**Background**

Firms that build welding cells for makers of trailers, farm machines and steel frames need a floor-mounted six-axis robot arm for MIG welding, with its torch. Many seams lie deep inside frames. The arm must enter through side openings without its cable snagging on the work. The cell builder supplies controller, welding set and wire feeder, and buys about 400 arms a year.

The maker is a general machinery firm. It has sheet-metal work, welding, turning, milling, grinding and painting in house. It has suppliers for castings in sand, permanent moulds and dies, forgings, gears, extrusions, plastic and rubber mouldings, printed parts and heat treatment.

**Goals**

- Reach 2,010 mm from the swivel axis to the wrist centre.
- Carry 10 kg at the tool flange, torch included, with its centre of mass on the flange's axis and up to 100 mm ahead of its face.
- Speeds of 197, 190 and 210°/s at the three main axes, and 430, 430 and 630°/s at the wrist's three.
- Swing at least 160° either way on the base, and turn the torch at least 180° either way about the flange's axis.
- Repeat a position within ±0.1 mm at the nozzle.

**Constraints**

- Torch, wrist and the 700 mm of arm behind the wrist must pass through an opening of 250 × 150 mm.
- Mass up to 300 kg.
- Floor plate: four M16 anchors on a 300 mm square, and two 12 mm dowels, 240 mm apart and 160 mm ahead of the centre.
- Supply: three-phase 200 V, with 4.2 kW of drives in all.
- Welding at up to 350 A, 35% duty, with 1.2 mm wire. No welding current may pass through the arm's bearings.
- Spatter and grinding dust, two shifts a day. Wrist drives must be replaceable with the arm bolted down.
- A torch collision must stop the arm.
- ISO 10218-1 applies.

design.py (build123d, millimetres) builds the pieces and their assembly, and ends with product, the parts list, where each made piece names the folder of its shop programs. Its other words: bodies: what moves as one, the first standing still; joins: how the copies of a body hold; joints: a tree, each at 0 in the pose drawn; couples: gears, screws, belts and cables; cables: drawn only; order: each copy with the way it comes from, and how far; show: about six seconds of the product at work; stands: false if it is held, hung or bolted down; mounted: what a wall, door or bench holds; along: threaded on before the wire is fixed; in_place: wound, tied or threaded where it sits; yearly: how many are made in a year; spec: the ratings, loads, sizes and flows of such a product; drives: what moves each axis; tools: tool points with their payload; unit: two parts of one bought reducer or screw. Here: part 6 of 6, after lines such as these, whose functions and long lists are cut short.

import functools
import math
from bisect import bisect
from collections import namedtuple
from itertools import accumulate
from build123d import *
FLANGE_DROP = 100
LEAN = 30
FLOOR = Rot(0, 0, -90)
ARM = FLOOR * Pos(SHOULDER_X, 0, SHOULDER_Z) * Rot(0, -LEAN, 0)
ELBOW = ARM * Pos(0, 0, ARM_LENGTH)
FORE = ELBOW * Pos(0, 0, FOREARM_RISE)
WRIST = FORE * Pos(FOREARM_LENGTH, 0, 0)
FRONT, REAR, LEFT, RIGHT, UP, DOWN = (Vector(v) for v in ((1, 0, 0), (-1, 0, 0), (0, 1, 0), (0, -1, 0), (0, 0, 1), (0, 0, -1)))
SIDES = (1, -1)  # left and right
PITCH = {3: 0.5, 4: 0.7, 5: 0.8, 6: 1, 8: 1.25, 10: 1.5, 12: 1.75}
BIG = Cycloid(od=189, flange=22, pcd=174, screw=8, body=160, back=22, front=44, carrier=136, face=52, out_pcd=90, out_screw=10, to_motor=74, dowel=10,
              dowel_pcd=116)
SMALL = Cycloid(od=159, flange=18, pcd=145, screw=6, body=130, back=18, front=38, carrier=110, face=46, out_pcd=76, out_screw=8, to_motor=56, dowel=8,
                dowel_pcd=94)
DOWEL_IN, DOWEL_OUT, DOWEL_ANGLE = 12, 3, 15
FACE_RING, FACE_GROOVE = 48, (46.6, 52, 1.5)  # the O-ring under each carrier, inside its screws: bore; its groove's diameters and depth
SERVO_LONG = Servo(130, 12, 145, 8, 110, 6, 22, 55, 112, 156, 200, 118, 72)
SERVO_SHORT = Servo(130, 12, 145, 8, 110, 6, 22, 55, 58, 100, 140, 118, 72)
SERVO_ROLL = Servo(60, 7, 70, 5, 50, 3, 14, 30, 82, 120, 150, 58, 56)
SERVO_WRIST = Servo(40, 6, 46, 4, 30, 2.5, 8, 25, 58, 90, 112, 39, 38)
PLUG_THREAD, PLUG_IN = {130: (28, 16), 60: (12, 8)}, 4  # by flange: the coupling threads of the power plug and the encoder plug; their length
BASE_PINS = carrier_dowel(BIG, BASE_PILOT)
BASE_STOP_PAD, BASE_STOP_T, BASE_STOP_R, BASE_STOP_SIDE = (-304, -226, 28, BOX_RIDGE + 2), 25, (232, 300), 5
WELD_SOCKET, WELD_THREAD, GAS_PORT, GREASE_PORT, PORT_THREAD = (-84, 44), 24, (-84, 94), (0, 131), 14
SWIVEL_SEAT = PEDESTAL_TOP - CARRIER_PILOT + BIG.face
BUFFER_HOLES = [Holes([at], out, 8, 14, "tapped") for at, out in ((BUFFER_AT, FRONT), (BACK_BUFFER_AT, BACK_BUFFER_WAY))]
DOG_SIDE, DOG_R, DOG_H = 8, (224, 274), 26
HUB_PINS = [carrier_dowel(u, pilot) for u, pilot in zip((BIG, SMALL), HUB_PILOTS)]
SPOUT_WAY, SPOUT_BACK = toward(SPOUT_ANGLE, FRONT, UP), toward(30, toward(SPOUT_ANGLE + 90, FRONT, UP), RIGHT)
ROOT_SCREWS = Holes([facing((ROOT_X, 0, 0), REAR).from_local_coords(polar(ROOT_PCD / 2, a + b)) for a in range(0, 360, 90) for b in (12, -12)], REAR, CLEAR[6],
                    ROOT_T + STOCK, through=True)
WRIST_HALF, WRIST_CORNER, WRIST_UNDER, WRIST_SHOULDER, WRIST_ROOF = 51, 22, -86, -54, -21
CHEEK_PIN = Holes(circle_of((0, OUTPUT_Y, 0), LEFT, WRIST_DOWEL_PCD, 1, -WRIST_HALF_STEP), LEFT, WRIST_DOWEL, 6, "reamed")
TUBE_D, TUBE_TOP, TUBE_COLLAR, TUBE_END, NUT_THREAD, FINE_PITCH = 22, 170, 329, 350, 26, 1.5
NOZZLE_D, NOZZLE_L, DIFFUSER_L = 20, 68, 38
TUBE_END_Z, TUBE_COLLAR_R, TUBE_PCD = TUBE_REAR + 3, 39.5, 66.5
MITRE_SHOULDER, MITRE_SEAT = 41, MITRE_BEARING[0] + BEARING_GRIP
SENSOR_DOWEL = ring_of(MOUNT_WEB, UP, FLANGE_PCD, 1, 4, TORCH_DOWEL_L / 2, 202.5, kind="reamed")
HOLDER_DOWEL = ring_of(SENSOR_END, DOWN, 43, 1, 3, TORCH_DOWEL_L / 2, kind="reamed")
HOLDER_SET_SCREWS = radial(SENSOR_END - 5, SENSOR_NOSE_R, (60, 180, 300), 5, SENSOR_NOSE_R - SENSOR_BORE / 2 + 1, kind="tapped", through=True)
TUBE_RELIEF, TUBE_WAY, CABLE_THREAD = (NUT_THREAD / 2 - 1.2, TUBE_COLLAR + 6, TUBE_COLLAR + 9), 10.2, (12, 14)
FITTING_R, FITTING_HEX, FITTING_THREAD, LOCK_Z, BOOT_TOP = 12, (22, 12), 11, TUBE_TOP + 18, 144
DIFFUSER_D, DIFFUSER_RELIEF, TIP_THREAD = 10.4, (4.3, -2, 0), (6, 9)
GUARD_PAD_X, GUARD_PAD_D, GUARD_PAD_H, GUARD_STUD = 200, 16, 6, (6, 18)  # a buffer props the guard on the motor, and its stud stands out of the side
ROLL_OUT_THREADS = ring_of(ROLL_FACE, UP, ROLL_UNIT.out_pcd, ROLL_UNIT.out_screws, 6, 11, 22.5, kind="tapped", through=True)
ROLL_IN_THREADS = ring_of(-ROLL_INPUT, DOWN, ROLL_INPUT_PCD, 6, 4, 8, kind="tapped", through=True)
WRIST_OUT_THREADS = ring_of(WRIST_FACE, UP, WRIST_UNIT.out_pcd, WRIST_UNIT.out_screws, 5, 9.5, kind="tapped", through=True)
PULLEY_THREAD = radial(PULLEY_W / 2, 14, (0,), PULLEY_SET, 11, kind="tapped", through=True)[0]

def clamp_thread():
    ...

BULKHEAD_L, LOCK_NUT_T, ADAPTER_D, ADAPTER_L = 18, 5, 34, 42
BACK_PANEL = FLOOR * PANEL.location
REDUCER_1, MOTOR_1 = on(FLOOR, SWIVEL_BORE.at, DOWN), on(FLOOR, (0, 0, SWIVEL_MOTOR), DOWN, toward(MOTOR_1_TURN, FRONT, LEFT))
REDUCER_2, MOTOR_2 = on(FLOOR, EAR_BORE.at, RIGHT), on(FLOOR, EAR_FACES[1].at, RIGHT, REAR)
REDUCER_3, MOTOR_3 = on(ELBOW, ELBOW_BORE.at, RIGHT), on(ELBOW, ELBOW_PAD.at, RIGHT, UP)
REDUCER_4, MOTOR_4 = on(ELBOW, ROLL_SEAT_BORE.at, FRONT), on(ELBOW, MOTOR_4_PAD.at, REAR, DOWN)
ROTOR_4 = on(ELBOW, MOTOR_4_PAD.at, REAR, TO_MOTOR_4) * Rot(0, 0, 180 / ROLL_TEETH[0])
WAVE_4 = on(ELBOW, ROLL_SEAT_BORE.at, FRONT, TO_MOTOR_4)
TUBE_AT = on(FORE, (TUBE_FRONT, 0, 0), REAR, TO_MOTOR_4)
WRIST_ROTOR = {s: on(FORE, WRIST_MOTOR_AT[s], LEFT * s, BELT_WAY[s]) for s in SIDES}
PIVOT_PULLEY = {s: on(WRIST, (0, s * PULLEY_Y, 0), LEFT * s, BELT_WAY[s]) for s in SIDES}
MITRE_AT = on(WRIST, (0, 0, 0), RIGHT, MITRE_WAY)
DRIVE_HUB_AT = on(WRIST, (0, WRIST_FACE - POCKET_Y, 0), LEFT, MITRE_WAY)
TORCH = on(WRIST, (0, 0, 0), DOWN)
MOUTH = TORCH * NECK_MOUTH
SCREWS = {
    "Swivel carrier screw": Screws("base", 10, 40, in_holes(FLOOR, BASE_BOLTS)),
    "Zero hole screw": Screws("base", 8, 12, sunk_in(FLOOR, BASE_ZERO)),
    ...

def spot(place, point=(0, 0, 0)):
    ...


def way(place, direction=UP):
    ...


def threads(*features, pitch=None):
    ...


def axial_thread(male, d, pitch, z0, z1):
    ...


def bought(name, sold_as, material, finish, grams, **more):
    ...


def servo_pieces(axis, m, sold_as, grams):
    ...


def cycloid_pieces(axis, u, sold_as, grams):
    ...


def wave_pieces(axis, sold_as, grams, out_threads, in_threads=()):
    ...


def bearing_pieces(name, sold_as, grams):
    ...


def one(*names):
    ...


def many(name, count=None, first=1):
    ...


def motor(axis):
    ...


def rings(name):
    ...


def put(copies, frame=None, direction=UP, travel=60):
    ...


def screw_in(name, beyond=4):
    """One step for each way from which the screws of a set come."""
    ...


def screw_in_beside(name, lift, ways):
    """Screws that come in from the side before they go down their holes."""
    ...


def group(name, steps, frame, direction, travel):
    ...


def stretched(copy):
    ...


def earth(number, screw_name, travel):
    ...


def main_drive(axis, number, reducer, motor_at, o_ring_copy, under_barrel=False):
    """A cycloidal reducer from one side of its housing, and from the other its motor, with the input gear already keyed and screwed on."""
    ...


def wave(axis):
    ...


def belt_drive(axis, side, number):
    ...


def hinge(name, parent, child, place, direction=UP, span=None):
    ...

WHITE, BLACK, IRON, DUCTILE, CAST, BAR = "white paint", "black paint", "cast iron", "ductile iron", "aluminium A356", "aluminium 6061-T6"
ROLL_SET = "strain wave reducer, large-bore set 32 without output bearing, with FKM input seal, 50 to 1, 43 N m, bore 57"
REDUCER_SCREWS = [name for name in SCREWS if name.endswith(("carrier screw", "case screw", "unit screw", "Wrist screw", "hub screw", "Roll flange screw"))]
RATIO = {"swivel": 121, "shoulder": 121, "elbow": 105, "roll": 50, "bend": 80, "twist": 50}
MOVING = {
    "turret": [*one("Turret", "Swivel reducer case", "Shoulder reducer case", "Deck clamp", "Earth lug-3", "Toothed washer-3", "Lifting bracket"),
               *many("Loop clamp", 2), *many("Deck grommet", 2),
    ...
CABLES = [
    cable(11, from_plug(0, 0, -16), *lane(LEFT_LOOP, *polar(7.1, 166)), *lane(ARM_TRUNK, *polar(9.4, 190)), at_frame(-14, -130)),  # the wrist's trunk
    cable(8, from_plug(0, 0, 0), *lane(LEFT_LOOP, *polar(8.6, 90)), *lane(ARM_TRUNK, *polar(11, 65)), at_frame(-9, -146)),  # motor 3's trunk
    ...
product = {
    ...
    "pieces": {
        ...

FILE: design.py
               **servo_pieces("Shoulder", SERVO_LONG, "AC servo motor 130 mm, 1800 W, 11.5 N m, to 4500 rpm", 10500),
        **servo_pieces("Elbow", SERVO_SHORT, "AC servo motor 130 mm, 850 W, 5.39 N m, to 4500 rpm", 7000),
               **servo_pieces("Roll", SERVO_ROLL, "AC servo motor 60 mm, 400 W, 1.27 N m, to 6000 rpm, tapped flange", 1700),
        **servo_pieces("Bend", SERVO_WRIST, "AC servo motor 40 mm, 150 W, 0.48 N m, to 6000 rpm, tapped flange, flying leads", 800),
               **servo_pieces("Twist", SERVO_WRIST, "AC servo motor 40 mm, 150 W, 0.48 N m, to 6000 rpm, tapped flange, flying leads", 800),
        **cycloid_pieces("Swivel", BIG, "cycloidal reducer 100N, 121 to 1, 1000 N m, sealed output", 13000),
               **cycloid_pieces("Shoulder", BIG, "cycloidal reducer 100N, 121 to 1, 1000 N m, sealed output", 13000),
        **cycloid_pieces("Elbow", SMALL, "cycloidal reducer 42N, 105 to 1, 412 N m, sealed output", 6300),
        **wave_pieces("Roll", ROLL_SET, 2800, ROLL_OUT_THREADS, [ROLL_IN_THREADS]), **bought("Roll input seal", ROLL_SET, "rubber FKM", "black rubber", 20),
        **wave_pieces("Bend", "strain wave reducer, short unit 20 with input shaft, 80 to 1, 24 N m, greased for life", 700, WRIST_OUT_THREADS),
        **wave_pieces("Twist", "strain wave reducer, short unit 20 with input shaft, 50 to 1, 17 N m, greased for life", 700, WRIST_OUT_THREADS),
        **bearing_pieces("Tube bearing", "deep-groove ball bearing 61815-2RZ/C3, 12.5 kN", 150),
        **bearing_pieces("Roll bearing", "crossed roller bearing 120 x 150 x 16, 24.2 kN", 720),
               **bearing_pieces("Mitre bearing", "deep-groove ball bearing 61810-2RS, 6.1 kN", 52),
        **bearing_pieces("Flange bearing", "crossed roller bearing 70 x 86 x 8, 6.1 kN", 100),
        **bought("Pulley", "toothed pulley 30-3M-09 with flanges, 30 teeth, bore 8", "aluminium", "aluminium", 19, threads=threads(PULLEY_THREAD)),
        **bought("Roll motor pulley", "toothed pulley 60-3M-09 with flanges, 60 teeth, bore 14 with keyway", "aluminium", "aluminium", 95),
        **bought("Roll pulley", "toothed pulley 90-3M-09 with flanges, 90 teeth, finish-bored 58 with six holes", "aluminium", "aluminium", 90),
        **bought("Roll belt", "timing belt round-tooth 3 mm, 9 wide, endless, 459 long, 153 teeth", "rubber", "black rubber", 9, flexible=True),
        **bought("Bend belt", "timing belt round-tooth 3 mm, 9 wide, endless, 804 long, 268 teeth", "rubber", "black rubber", 16, flexible=True),
        **bought("Twist belt", "timing belt round-tooth 3 mm, 9 wide, endless, 894 long, 298 teeth", "rubber", "black rubber", 18, flexible=True),
        **bought("Motor key", "parallel key DIN 6885 A 6 x 6 x 32", "steel", "bright steel", 9),
               **bought("Pulley key", "parallel key DIN 6885 A 5 x 5 x 16", "steel", "bright steel", 3),
        **bought("Hub key", "parallel key DIN 6885 A 5 x 5 x 12", "steel", "bright steel", 2),
               **bought("Pulley washer", "large washer DIN 440 M5, 18 x 2", "steel", "zinc steel", 4),
        **bought("Motor washer", "heavy washer DIN 7349 M5, 15 x 2", "steel", "zinc steel", 2.5),
        "Motor O-ring": {"bought": "ORING 107x2", "material": "rubber NBR"}, "Reducer O-ring": {"bought": "ORING 157x2", "material": "rubber NBR"},
               "Elbow O-ring": {"bought": "ORING 127x2", "material": "rubber NBR"},
               "Carrier O-ring": {"bought": f"ORING {FACE_RING}x2", "material": "rubber NBR"},
        **bought("Pipe seal", "shaft seal 55 x 68 x 8, NBR", "rubber NBR", "black rubber", 14),
               **bought("Flange seal", "shaft seal 75 x 85 x 6, NBR", "rubber NBR", "black rubber", 11),
        **bought("Tube seal", "shaft seal 55 x 68 x 8, FKM", "rubber FKM", "black rubber", 16),
        **bought("Nose seal", "shaft seal 125 x 140 x 10, NBR", "rubber NBR", "black rubber", 45),
        "Roll O-ring": {"bought": "ORING 113x2", "material": "rubber NBR"}, "Cheek O-ring": {"bought": "ORING 34x1.5", "material": "rubber NBR"},
        "Flange dowel": {"bought": "ISO2338 4x10"}, "Standoff": {"bought": "STANDOFF M3x8"},
        **{name: {"bought": f"diamond locating pin {h.d} x {h.depth + DOWEL_OUT}, hardened, shank p6", "material": "steel", "finish": "bright steel", "grams": grams}
           for name, h, grams in (("Carrier dowel", BASE_PINS, 8), ("Elbow dowel", HUB_PINS[1], 5), ("Wrist dowel", CHEEK_PIN, 0.7),
                                  ("Sensor dowel", SENSOR_DOWEL, 0.6), ("Holder dowel", HOLDER_DOWEL, 0.3))},
        "Bracket dowel": {"bought": "ISO2338 8x24"}, "Mount dowel": {"bought": "ISO2338 4x8"}, "Key pin": {"bought": "ISO2338 3x8"},
        "Neck O-ring": {"bought": "ORING 17.5x1.5", "material": "rubber FKM"},
        **bought("Throat seal", "X-ring seal AS568-138, 53.64 x 2.62, FKM", "rubber FKM", "black rubber", 2),
        **bought("Insulating bush", "insulating shoulder bush for M4, 6 x 7", "glass-epoxy G10", "green plastic", 0.4),
        **bought("Fitting boot", "insulating boot for a torch cable, 24 to 28", "silicone rubber", "black rubber", 11),
        **bought("Guide hose", "spatter-resistant polyurethane hose 31 x 34, 450 long", "TPU", "black plastic", 82, flexible=True),
        **bought("Mouth grommet", "grommet for a 38 hole, bore 34", "silicone rubber", "black rubber", 4),
        **bought("Toothed washer", "toothed lock washer DIN 6798 A 5.3", "spring steel", "zinc steel", 0.3),
        **bought("Drain fitting", "push-in fitting M10 for 8 mm hose", "brass", "nickel", 22, threads=axial_thread(True, 10, PITCH[10], 0, -8)),
        **bought("Loop clamp", "rubber-lined cable clamp (P-clip) 28 x 15", "steel", "zinc steel", 18),
        **bought("Deck clamp", "rubber-lined two-part conduit clamp 35 on a post, stud M8", "steel", "zinc steel", 70, threads=axial_thread(True, 8, PITCH[8], 0, -12)),
        **bought("Trunk clamp", "rubber-lined two-part conduit clamp 35 on a post, M6", "steel", "zinc steel", 75, threads=threads(clamp_thread())),
        **bought("Lower edge trim", "edge protection profile for a 12 mm wall, 260 long", "rubber EPDM", "black rubber", 12),
        **bought("Upper edge trim", "edge protection profile for a 12 mm wall, 260 long", "rubber EPDM", "black rubber", 12),
        **{name: {"bought": sold_as, "material": "aluminium", "finish": BLACK, "grams": grams, "threads": axial_thread(True, d, 1, 0, -PLUG_IN)}
           for name, sold_as, grams, d in (("Power plug", "keyed angle plug, 6 poles, 46 A 500 V", 80, PLUG_THREAD[SERVO_LONG.square][0]),
                                           ("Encoder plug", "keyed angle plug, 10 poles, shielded", 20, PLUG_THREAD[SERVO_LONG.square][1]),
                                           ("Roll plug", "keyed angle plug M12, power-coded, 6 poles, 10 A 250 V", 10, PLUG_THREAD[SERVO_ROLL.square][0]),
                                           ("Roll encoder plug", "keyed angle plug M8, 6 poles, shielded", 5, PLUG_THREAD[SERVO_ROLL.square][1]))},
        **bought("Wrist plug", "wire-to-wire connector, two keyed 6-pole plugs in a holder, 9 A 250 V", "PA6", "grey plastic", 14),
        **bought("Grease plug", "hexagon socket screw plug M10 x 1.5, with sealing ring", "steel", "zinc steel", 8,
                 threads=axial_thread(True, 10, PITCH[10], 0, -8)),
        **bought("Shoulder buffer", "rubber buffer 28 x 16, stud M8", "rubber", "black rubber", 24, threads=axial_thread(True, 8, PITCH[8], 0, -12)),
        **bought("Guard pad", "rubber buffer 16 x 6, stud M6 x 18", "rubber", "black rubber", 7, threads=axial_thread(True, 6, PITCH[6], 0, -GUARD_STUD[1])),
        **bought("Guard nut", "hexagon nut ISO 4032 M6, black", "steel", "blackened steel", 2.5, threads=axial_thread(False, 6, PITCH[6], 0, -LOCK_NUT_T)),
        **bought("Core plug", "rubber hole plug 26", "rubber EPDM", "white plastic", 2),
        **bought("Deck grommet", "split cable grommet with strain relief, for a 50 hole", "rubber EPDM", "black rubber", 6),
               **bought("Drum grommet", "split cable grommet with strain relief, for a 40 hole", "rubber EPDM", "black rubber", 4),
        **bought("Lead grommet", "split cable grommet with strain relief, for a 28 hole", "rubber EPDM", "black rubber", 3),
               **bought("Hose grommet", "grommet for a 14 hole", "rubber EPDM", "white plastic", 1),
        **bought("Loop clip", "rubber-lined cable clamp (P-clip) 28 x 15", "steel", "zinc steel", 18),
               **bought("Earth lug", "earth ring terminal M5, 4 to 6 mm2", "copper", "tin", 2),
        **bought("Harness sleeve", "end sleeve for a 35 conduit, for a 48 hole", "rubber EPDM", "black rubber", 20),
        **bought("Heavy-duty connector", "heavy-duty connector, bulkhead housing size 10 B with modular insert, contacts to 40 A 400 V", "aluminium",
                 "grey paint", 210),
        **bought("Welding terminal", "insulated welding cable panel socket 35-50, 400 A", "brass", "#e0a800 plastic", 130,
                 threads=axial_thread(True, WELD_THREAD, FINE_PITCH, 0, -BULKHEAD_L)),
        **bought("Torch adapter", "insulated MIG torch cable adapter, 350 A, with wire conduit inlet, current stud and gas nipple", "brass", "black plastic",
                 190, threads=axial_thread(True, WELD_THREAD, FINE_PITCH, 0, -BULKHEAD_L)),
        **bought("Panel nut", "panel nut M24 x 1.5", "PA6", "black plastic", 3, threads=axial_thread(False, WELD_THREAD, FINE_PITCH, 0, -LOCK_NUT_T)),
        **bought("Gas port", "push-in bulkhead fitting for 8 mm hose", "brass", "nickel", 30,
                 threads=axial_thread(True, PORT_THREAD, FINE_PITCH, 0, -BULKHEAD_L)),
        **bought("Grease port", "push-in bulkhead fitting for 8 mm hose, with blanking plug", "brass", "nickel", 32,
                 threads=axial_thread(True, PORT_THREAD, FINE_PITCH, 0, -BULKHEAD_L)),
        **bought("Feeder socket", "circular panel socket, 8 poles, 5 A, with cap", "brass", "nickel", 25,
                 threads=axial_thread(True, PORT_THREAD, FINE_PITCH, 0, -BULKHEAD_L)),
        **bought("Port nut", "panel nut M14 x 1.5", "brass", "nickel", 7, threads=axial_thread(False, PORT_THREAD, FINE_PITCH, 0, -LOCK_NUT_T)),
        **bought("Plug frame", "modular connector frame with four 6-pole plugs, 20 A 400 V, and two shielded 17-pole plugs", "PA6", "grey plastic", 120),
        **bought("Shock sensor", "torch shock sensor, hollow, 24 V break contact", "aluminium", BLACK, 850, threads=threads(*HOLDER_SET_SCREWS)),
        **bought("Cable fitting", "MIG torch cable end fitting M12, 22 across flats, 350 A", "brass", "black rubber", 120,
                 threads=axial_thread(True, CABLE_THREAD[0], PITCH[12], TUBE_TOP, TUBE_TOP + FITTING_THREAD)),
        **bought("Contact tip", "contact tip M6 for 1.2 mm wire", "copper", "copper", 10,
                 threads=axial_thread(True, TIP_THREAD[0], PITCH[6], DIFFUSER_L, DIFFUSER_L - 7)),
        **{name: {"bought": f"{s.standard} M{s.m}x{s.length}", "finish": "blackened steel" if name in REDUCER_SCREWS else "zinc steel"} for name, s in SCREWS.items()},
    },
    "bodies": {link: MOVING.get(link, one("Base")) + [copy for name, s in SCREWS.items() if s.body == link
                                                      for copy in many(name)] for link in ("base", *MOVING)},
    # The standoffs are self-clinching; they, the shaft seals and the dowels are drawn without their interference
    "joins": [
        *[[f"Standoff-{k}", "Battery cover-1", "press"] for k in (1, 2, 3, 4)], *[[f"Core plug-{k}", "Lower arm-1", "press"] for k in (1, 2)],
              ["Core plug-3", "Elbow housing-1", "press"],
        *[[copy, "Turret-1", "snap"] for copy in many("Deck grommet", 2)], *[[f"{name} grommet-1", "Elbow housing-1", "snap"] for name in ("Lead", "Hose", "Drum")],
        ["Harness sleeve-1", "Elbow housing-1", "press"], ["Tube bearing inner ring-1", "Drive tube-1", "press"], ["Tube seal-1", "Drive tube-1", "press"],
        ["Pipe seal-1", "Gear cover-1", "press"], ["Nose seal-1", "Nose ring-1", "press"], ["Guide pipe-1", "Roll flange-1", "press"],
        ["Mouth grommet-1", "Forearm-1", "snap"], ["Guide hose-1", "Mouth grommet-1", "press"], ["Guide hose-1", "Root diaphragm-1", "press"],
        ["Mitre bearing outer ring-1", "Bearing cap-1", "press"], ["Mitre bearing inner ring-1", "Mitre gear-1", "press"], ["Flange seal-1", "Clamp ring-1", "press"],
        ["Cable sleeve-1", "Ring gear-1", "press"], ["Flange dowel-1", "Tool flange-1", "press"], ["Insulating sleeve-1", "Torch holder-1", "glue"],
        ["Inner tube-1", "Insulating sleeve-1", "glue"], ["Fitting boot-1", "Insulating sleeve-1", "press"],
        ["Nut insert-1", "Hand nut-1", "press"], ["Key pin-1", "Inner tube-1", "press"], ["Holder dowel-1", "Torch holder-1", "press"],
        ["Sensor dowel-1", "Torch mount-1", "press"], ["Mount dowel-1", "Torch mount-1", "press"], ["Drive hub-1", "Mitre gear-1", "glue"],
        ["Roll bearing inner ring-1", "Roll flange-1", "press"], *[[f"{name} edge trim-1", "Lower arm-1", "snap"] for name in ("Lower", "Upper")],
        *[[dowel, link, "press"] for link, dowels in (("Base-1", one("Carrier dowel")), ("Turret-1", many("Bracket dowel", 2)), ("Wrist body-1", one("Wrist dowel")),
                                                      ("Lower arm-1", one("Carrier dowel-2", "Elbow dowel"))) for dowel in dowels],
    ],

    "joints": [
        hinge("swivel", "base", "turret", FLOOR * Pos(0, 0, SWIVEL_SEAT), UP, [BASE_STOP_SIDE + DOG_SIDE - 179, 179 - BASE_STOP_SIDE - DOG_SIDE]),  # 1 degree short of the stop
        hinge("shoulder", "turret", "lower arm", ARM, LEFT, [LEAN - 105, LEAN + 155]),
        hinge("elbow", "lower arm", "elbow housing", ELBOW, RIGHT, [-86, 160]),
        hinge("roll", "elbow housing", "forearm", REDUCER_4, UP, [-150, 150]),
        hinge("bend", "forearm", "wrist", WRIST, RIGHT, [90 - 135, 90 + 90]),
        hinge("twist", "wrist", "flange", TORCH * Pos(0, 0, -WRIST_UNDER), UP, [-210, 210]),
        hinge("swivel rotor", "turret", "swivel rotor", MOTOR_1), hinge("shoulder rotor", "turret", "shoulder rotor", MOTOR_2),
               hinge("elbow rotor", "elbow housing", "elbow rotor", MOTOR_3),
        hinge("roll input", "elbow housing", "roll input", WAVE_4), hinge("roll rotor", "elbow housing", "roll rotor", ROTOR_4),
        hinge("bend input", "forearm", "bend input", PIVOT_PULLEY[1]), hinge("bend rotor", "forearm", "bend rotor", WRIST_ROTOR[1]),
        hinge("mitre gear", "wrist", "mitre gear", MITRE_AT * Pos(0, 0, MITRE_SHOULDER)), hinge("twist input", "forearm", "twist input", PIVOT_PULLEY[-1]),
               hinge("twist rotor", "forearm", "twist rotor", WRIST_ROTOR[-1]),
    ],
    "couples": [
        {"follows": "swivel rotor", "drive": "swivel", "ratio": RATIO["swivel"], "between": one("Swivel input gear", "Swivel reducer carrier"), "unit": True},
        {"follows": "shoulder rotor", "drive": "shoulder", "ratio": -RATIO["shoulder"], "between": one("Shoulder input gear", "Shoulder reducer carrier"),
         "unit": True},
        {"follows": "elbow rotor", "drive": "elbow", "ratio": -RATIO["elbow"], "between": one("Elbow input gear", "Elbow reducer carrier"), "unit": True},
        {"follows": "roll input", "drive": "roll", "ratio": -RATIO["roll"], "between": one("Roll wave generator", "Roll reducer output"), "unit": True},
        {"follows": "roll rotor", "drive": "roll input", "between": one("Roll motor pulley", "Roll pulley"), "belt": "Roll belt-1"},
        {"follows": "bend input", "drive": "bend", "ratio": RATIO["bend"], "between": one("Bend wave generator", "Bend reducer output"), "unit": True},
        {"follows": "bend rotor", "drive": "bend input", "between": ["Pulley-2", "Pulley-1"], "belt": "Bend belt-1"},
        {"follows": "mitre gear", "drive": "twist", "ratio": -1, "between": one("Mitre gear", "Ring gear")},
        {"follows": "twist input", "drive": "mitre gear", "ratio": -RATIO["twist"], "between": one("Twist wave generator", "Twist reducer output"),
         "unit": True},
        {"follows": "twist rotor", "drive": "twist input", "between": ["Pulley-4", "Pulley-3"], "belt": "Twist belt-1"},
    ],
    # Rated and peak are the lesser of the reducer's rating and the motor's torque x ratio x efficiency.
    "drives": [{"joint": axis, "by": one(f"{axis.title()} motor stator", f"{axis.title()} motor rotor"), "rated": rated, "peak": peak, "speed": speed,
                "brake": True, **({"with": "bend"} if axis == "twist" else {})}
               for axis, rated, peak, speed in (("swivel", 520, 1370, 197), ("shoulder", 1000, 2500, 190), ("elbow", 412, 1029, 210), ("roll", 43, 92, 430),
                                                ("bend", 24, 51, 430), ("twist", 16, 39, 630))],
    "tools": [{"on": "Tool flange-1", "at": spot(TORCH, (0, 0, FLANGE_DROP)), "payload_kg": 10}],
    "cables": CABLES,
    "order": [
        put("Base"), put(one("Carrier O-ring-1", "Carrier dowel", *many("Loop clip", 2)), FLOOR, UP, 170),
        *screw_in("Clip screw"), *earth(1, "Earth lug screw", 60),
        *group("turret", [put("Turret"), put(many("Deck grommet", 2), FLOOR, UP, 20), *earth(3, "Deck earth screw", 120),
                          put(many("Loop clamp", 2), FLOOR, DOWN, 90), *screw_in("Loop clamp screw"),
                          *main_drive("Swivel", 1, REDUCER_1, MOTOR_1, "Reducer O-ring-1", True),
                          *main_drive("Shoulder", 2, REDUCER_2, MOTOR_2, "Reducer O-ring-2"), *screw_in("Turret grease screw"),
                          *[put(f"Shoulder buffer-{k + 1}", FLOOR, h.out, 20) for k, h in enumerate(BUFFER_HOLES)]], FLOOR, UP, 80),
        *screw_in("Swivel carrier screw"), put("Drain fitting", FLOOR, DOWN, 15), *screw_in("Zero hole screw"), put("Swivel stop", FLOOR, UP, 40), *screw_in("Swivel stop screw"),
        *screw_in("Earth screw"), put("Deck clamp", FLOOR, UP, 40),
        {"put": one("Lifting bracket"), "path": [way(FLOOR, v) for v in (UP * 6, REAR * 180)]}, *screw_in("Bracket screw"),
        put("Bracket dowel-1", FLOOR, LEFT, 30), put("Bracket dowel-2", FLOOR, RIGHT, 30),
        *group("lower arm", [put("Lower arm"), put(many("Core plug", 2), ARM, LEFT, 15), put(many("Carrier O-ring", 3, 2), ARM, LEFT, 15),
                             put(one("Carrier dowel-2", "Elbow dowel"), ARM, LEFT, 25), *earth(5, "Arm earth screw", 15),
                             {"put": one("Lower edge trim", "Upper edge trim"), "in_place": "threaded"},
                             put("Elbow stop", ARM, LEFT, 15), *screw_in("Elbow stop screw"), put("Zero plate", ARM, LEFT, 10), *screw_in("Zero plate screw"),
                             put("Rating plate", ARM, LEFT, 10), *screw_in("Rating plate screw"), *screw_in("Arm plug screw")],
               ARM, RIGHT, 200),
        put("Shoulder washer ring", ARM, RIGHT, 50), *screw_in("Shoulder carrier screw"),
        *group("elbow", [put("Elbow housing"), put(one("Core plug-3", "Lead grommet", "Hose grommet"), ELBOW, LEFT, 15), put("Drum grommet", ELBOW, REAR, 15),
                         put("Harness sleeve", ELBOW, SPOUT_WAY, 20), *screw_in("Spout screw"),
                         *main_drive("Elbow", 3, REDUCER_3, MOTOR_3, "Elbow O-ring"), *screw_in("Elbow grease screw"),
                         *group("roll reducer", [put(wave("Roll") + one("Roll input seal")), stretched("Roll O-ring"),
                                                 *group("drive tube", [put("Drive tube"), put("Tube seal", TUBE_AT, DOWN, 15)], TUBE_AT, UP, 20),
                                                 *screw_in("Drive tube screw", TUBE_END_Z)], FORE, FRONT, 200),
                         *screw_in("Roll unit screw"),
                         put(rings("Tube bearing"), FORE, REAR, 70), put("Tube retainer", FORE, REAR, 60), *screw_in("Tube retainer screw"),
                         put("Roll pulley", FORE, REAR, 60), *screw_in("Roll pulley screw"),
                         *group("roll motor", [put(motor("Roll")), put("Pulley key", ROTOR_4, FRONT, 12)], FORE, FRONT, 200),
                         put(many("Motor washer", 4), FORE, REAR, 45), *screw_in("Roll motor screw"),
                         put("Roll motor pulley", FORE, REAR, 60), put("Pulley washer", FORE, REAR, 30), *screw_in("Pulley end screw"),
                         {"put": one("Roll belt"), "in_place": "wound"},  # slipped over the pulleys, then tightened by sliding the motor
                         *group("guard", [put("Motor guard"), put("Guard pad", FORE, RIGHT, 90), put("Guard nut", FORE, LEFT, 20)], FORE, LEFT, 100), *screw_in("Guard screw"),
                         put(one("Roll plug", "Roll encoder plug"), FORE, DOWN, 15),
                         *group("roll flange", [put("Roll flange"), *group("nose ring", [put("Nose ring"), put("Nose seal", FORE, REAR, 15)], FORE, REAR, 40),
                                                put(rings("Roll bearing"), FORE, REAR, 25),
                                                put("Bearing retainer", FORE, REAR, 10), *screw_in("Retainer screw"), put("Guide pipe", FORE, REAR, 40)], FORE, FRONT, 250),
                         *screw_in("Nose ring screw"), *screw_in("Roll flange screw"), *screw_in("Roll grease screw"),
                         *group("gear cover", [put("Gear cover"), put("Pipe seal", FORE, REAR, 15)], FORE, REAR, 30), *screw_in("Gear cover screw"),
                         *group("adapter", [put("Adapter bracket"), put("Torch adapter", FORE, REAR, 25), put("Panel nut-2", FORE, FRONT, 55)], FORE, REAR, 20),
                         *screw_in("Adapter screw"), put("Feeder socket", FORE, UP, 25),
                         {"put": one("Port nut-3"), "path": [way(FORE, DOWN * 16), way(FORE, LEFT * 60)]}], ARM, LEFT, 220),
        put("Elbow washer ring", ARM, RIGHT, 50), *screw_in("Elbow carrier screw"), put(many("Grease plug", 2), ARM, RIGHT, 50),
        *group("forearm", [put("Forearm"), put("Mouth grommet", FORE, FRONT, 20), put("Root diaphragm", FORE, REAR, 15),
                           {"put": one("Guide hose"), "in_place": "threaded"}], FORE, FRONT, 30),
        *screw_in_beside("Forearm screw", 24, [way(FORE, Vector(0, p.Y, p.Z) * 2) for p in ROOT_SCREWS.points]),
        *group("wrist", [put("Wrist body"), put("Wrist dowel", WRIST, LEFT, 15), stretched("Throat seal"),
                         *group("flange", [put("Ring gear"), put("Cable sleeve", WRIST, UP, 20),
                                           put("Ring shim", WRIST, DOWN, 10), put(rings("Flange bearing"), WRIST, DOWN, 15),
                                           put("Tool flange", WRIST, DOWN, 15), *screw_in("Tool flange screw"), put("Flange dowel", WRIST, DOWN, 15)], WRIST,
                                DOWN, 80),
                         *group("clamp ring", [put("Clamp ring"), put("Flange seal", WRIST, DOWN, 12)], WRIST, DOWN, 30), *screw_in("Clamp ring screw"),
                         *group("mitre gear", [put("Mitre gear"), put(rings("Mitre bearing"), WRIST, RIGHT, 12), put("Bearing cap", WRIST, RIGHT, 15),
                                               put("Mitre shim", WRIST, LEFT, 25)], WRIST, RIGHT, 30), *screw_in("Bearing cap screw"), *screw_in("Wrist grease screw")], WRIST, FRONT, 130),
        *group("bend reducer", [put(wave("Bend")), put("Pulley-2", WRIST, LEFT, 25), *screw_in("Bend pulley set screw")], WRIST, LEFT, 40),
        *screw_in("Bend unit screw"), put("Wrist washer ring", WRIST, RIGHT, 130), *screw_in("Wrist screw"),
        *group("cheek plug", [put("Cheek plug"), stretched("Cheek O-ring")], WRIST, LEFT, 25),
        *group("twist reducer", [put(wave("Twist")), put("Drive hub", WRIST, LEFT, 10), *screw_in("Drive hub screw"), put("Hub key", DRIVE_HUB_AT, FRONT, 10),
                                 put("Pulley-4", WRIST, RIGHT, 25), *screw_in("Twist pulley set screw")], WRIST, RIGHT, 60),
        *screw_in("Twist unit screw"), *belt_drive("Bend", 1, 1), *belt_drive("Twist", -1, 2),
        {"put": one("Bend belt", "Twist belt"), "in_place": "wound"},  # slipped over the pulleys, then tightened by sliding the motor plates
        *screw_in("Motor plate screw"), *[put(f"Wrist plug-{k + 1}", FORE, LEFT * s, 30) for k, s in enumerate(SIDES)], *screw_in("Wrist plug screw"),
        *earth(4, "Forearm earth screw", 30), *screw_in("Forearm plug screw"),
        put("Left cover", FORE, LEFT, 30), put("Right cover", FORE, RIGHT, 30),
              *screw_in("Forearm cover screw"),
        put("Plug frame", ELBOW, RIGHT, 70), *screw_in("Plug frame screw"), *earth(2, "Drum earth screw", 70),
        put("Junction lid", ELBOW, RIGHT, 15), *screw_in("Lid screw"),
        *group("hatch", [put("Hatch cover"), put("Trunk clamp", ARM, LEFT, 10), *screw_in("Trunk clamp screw")], ARM, RIGHT, 90),
        put(one("Shoulder cap", "Elbow cap"), ARM, RIGHT, 30), *screw_in("Cap screw"),
        *group("panel", [put("Connector panel"), put(many("Heavy-duty connector", 2), BACK_PANEL, UP, 30), *screw_in("Connector screw"),
                         put(one("Welding terminal", "Gas port", "Grease port"), BACK_PANEL, UP, 30), put(one("Panel nut-1", *many("Port nut", 2)), BACK_PANEL, DOWN, 25)],
               BACK_PANEL, UP, 40), *screw_in("Panel screw"),
        *group("battery", [put("Battery cover"), put(many("Standoff", 4), BACK_PANEL, UP, 12), put("Battery board", BACK_PANEL, DOWN, 10),
                           *screw_in("Board screw")], BACK_PANEL, UP, 30), *screw_in("Battery cover screw"),
        put("Insulating disc", TORCH, UP, 20), *group("torch mount", [put("Torch mount"), put("Mount dowel", TORCH, DOWN, 12)], TORCH, UP, 20),
        put(many("Insulating bush", 4), TORCH, UP, 40), *screw_in("Torch mount screw"), put("Sensor dowel", TORCH, UP, 30),
        *group("torch", [put("Torch holder"), put("Torch ring-1", TORCH, DOWN, 45), put("Torch ring-2", TORCH, UP, 30), *screw_in("Ring set screw"),
                         put("Insulating sleeve", TORCH, UP, 170), put("Inner tube", TORCH, UP, 170), put("Key pin", TORCH, FRONT, 12),
                         *screw_in("Sleeve set screw"), put("Holder dowel", TORCH, DOWN, 10),
                         put("Cable fitting", TORCH, DOWN, 30), *screw_in("Fitting lock screw"), put("Fitting boot", TORCH, DOWN, 110),
                         put("Shock sensor", TORCH, DOWN, 125), *screw_in("Holder set screw"), put("Torch block", TORCH, REAR, 20),
                         *screw_in("Block screw")], TORCH, UP, 40), *screw_in("Sensor set screw"),
        *group("neck", [put(one("Swan neck", "Neck insulation", "Neck jacket", "Ferrule")), stretched("Neck O-ring"),
                        {"put": one("Nut insert"), "along": "Swan neck-1"}, {"put": one("Hand nut"), "along": "Neck jacket-1"},
                        put("Diffuser", MOUTH, UP, 15), put("Contact tip", MOUTH, UP, 12), put(one("Nozzle", "Nozzle bush", "Nozzle thread"), MOUTH, UP, 75)],
               TORCH, UP, 35),
    ],
    "show": [
        {"move": {"swivel": -35, "shoulder": 45, "elbow": -25, "roll": 30, "bend": 25, "twist": -110}, "seconds": 1.6},
        {"move": {"swivel": -20, "shoulder": 62, "elbow": -28, "roll": 18, "bend": 40, "twist": -60}, "seconds": 0.8},
        {"move": {"swivel": 20, "shoulder": 62, "elbow": -28, "roll": -18, "bend": 40, "twist": 60}, "seconds": 2, "steady": True},
        {"move": {"swivel": 35, "shoulder": 40, "elbow": -10, "roll": -45, "bend": 60, "twist": 120}, "seconds": 0.8},
        {"move": {"swivel": 0, "shoulder": 0, "elbow": 0, "roll": 0, "bend": 0, "twist": 0}, "seconds": 1.4},
    ],
    # It is bolted down inside a fenced cell, whose controller keeps the arm off its own base and the floor.
    "stands": False,
    "mounted": ["Base-1"],
    "spec": {"grams": 260000, "volts": 200, "watts": 4200,
             "flows": [{"of": "argon", "bar": 0.5, "in": spot(TORCH, (0, 0, FLANGE_DROP + 2)), "out": spot(MOUTH, (0, 0, NOZZLE_L - 1)), "bore": 1.2}]},
}
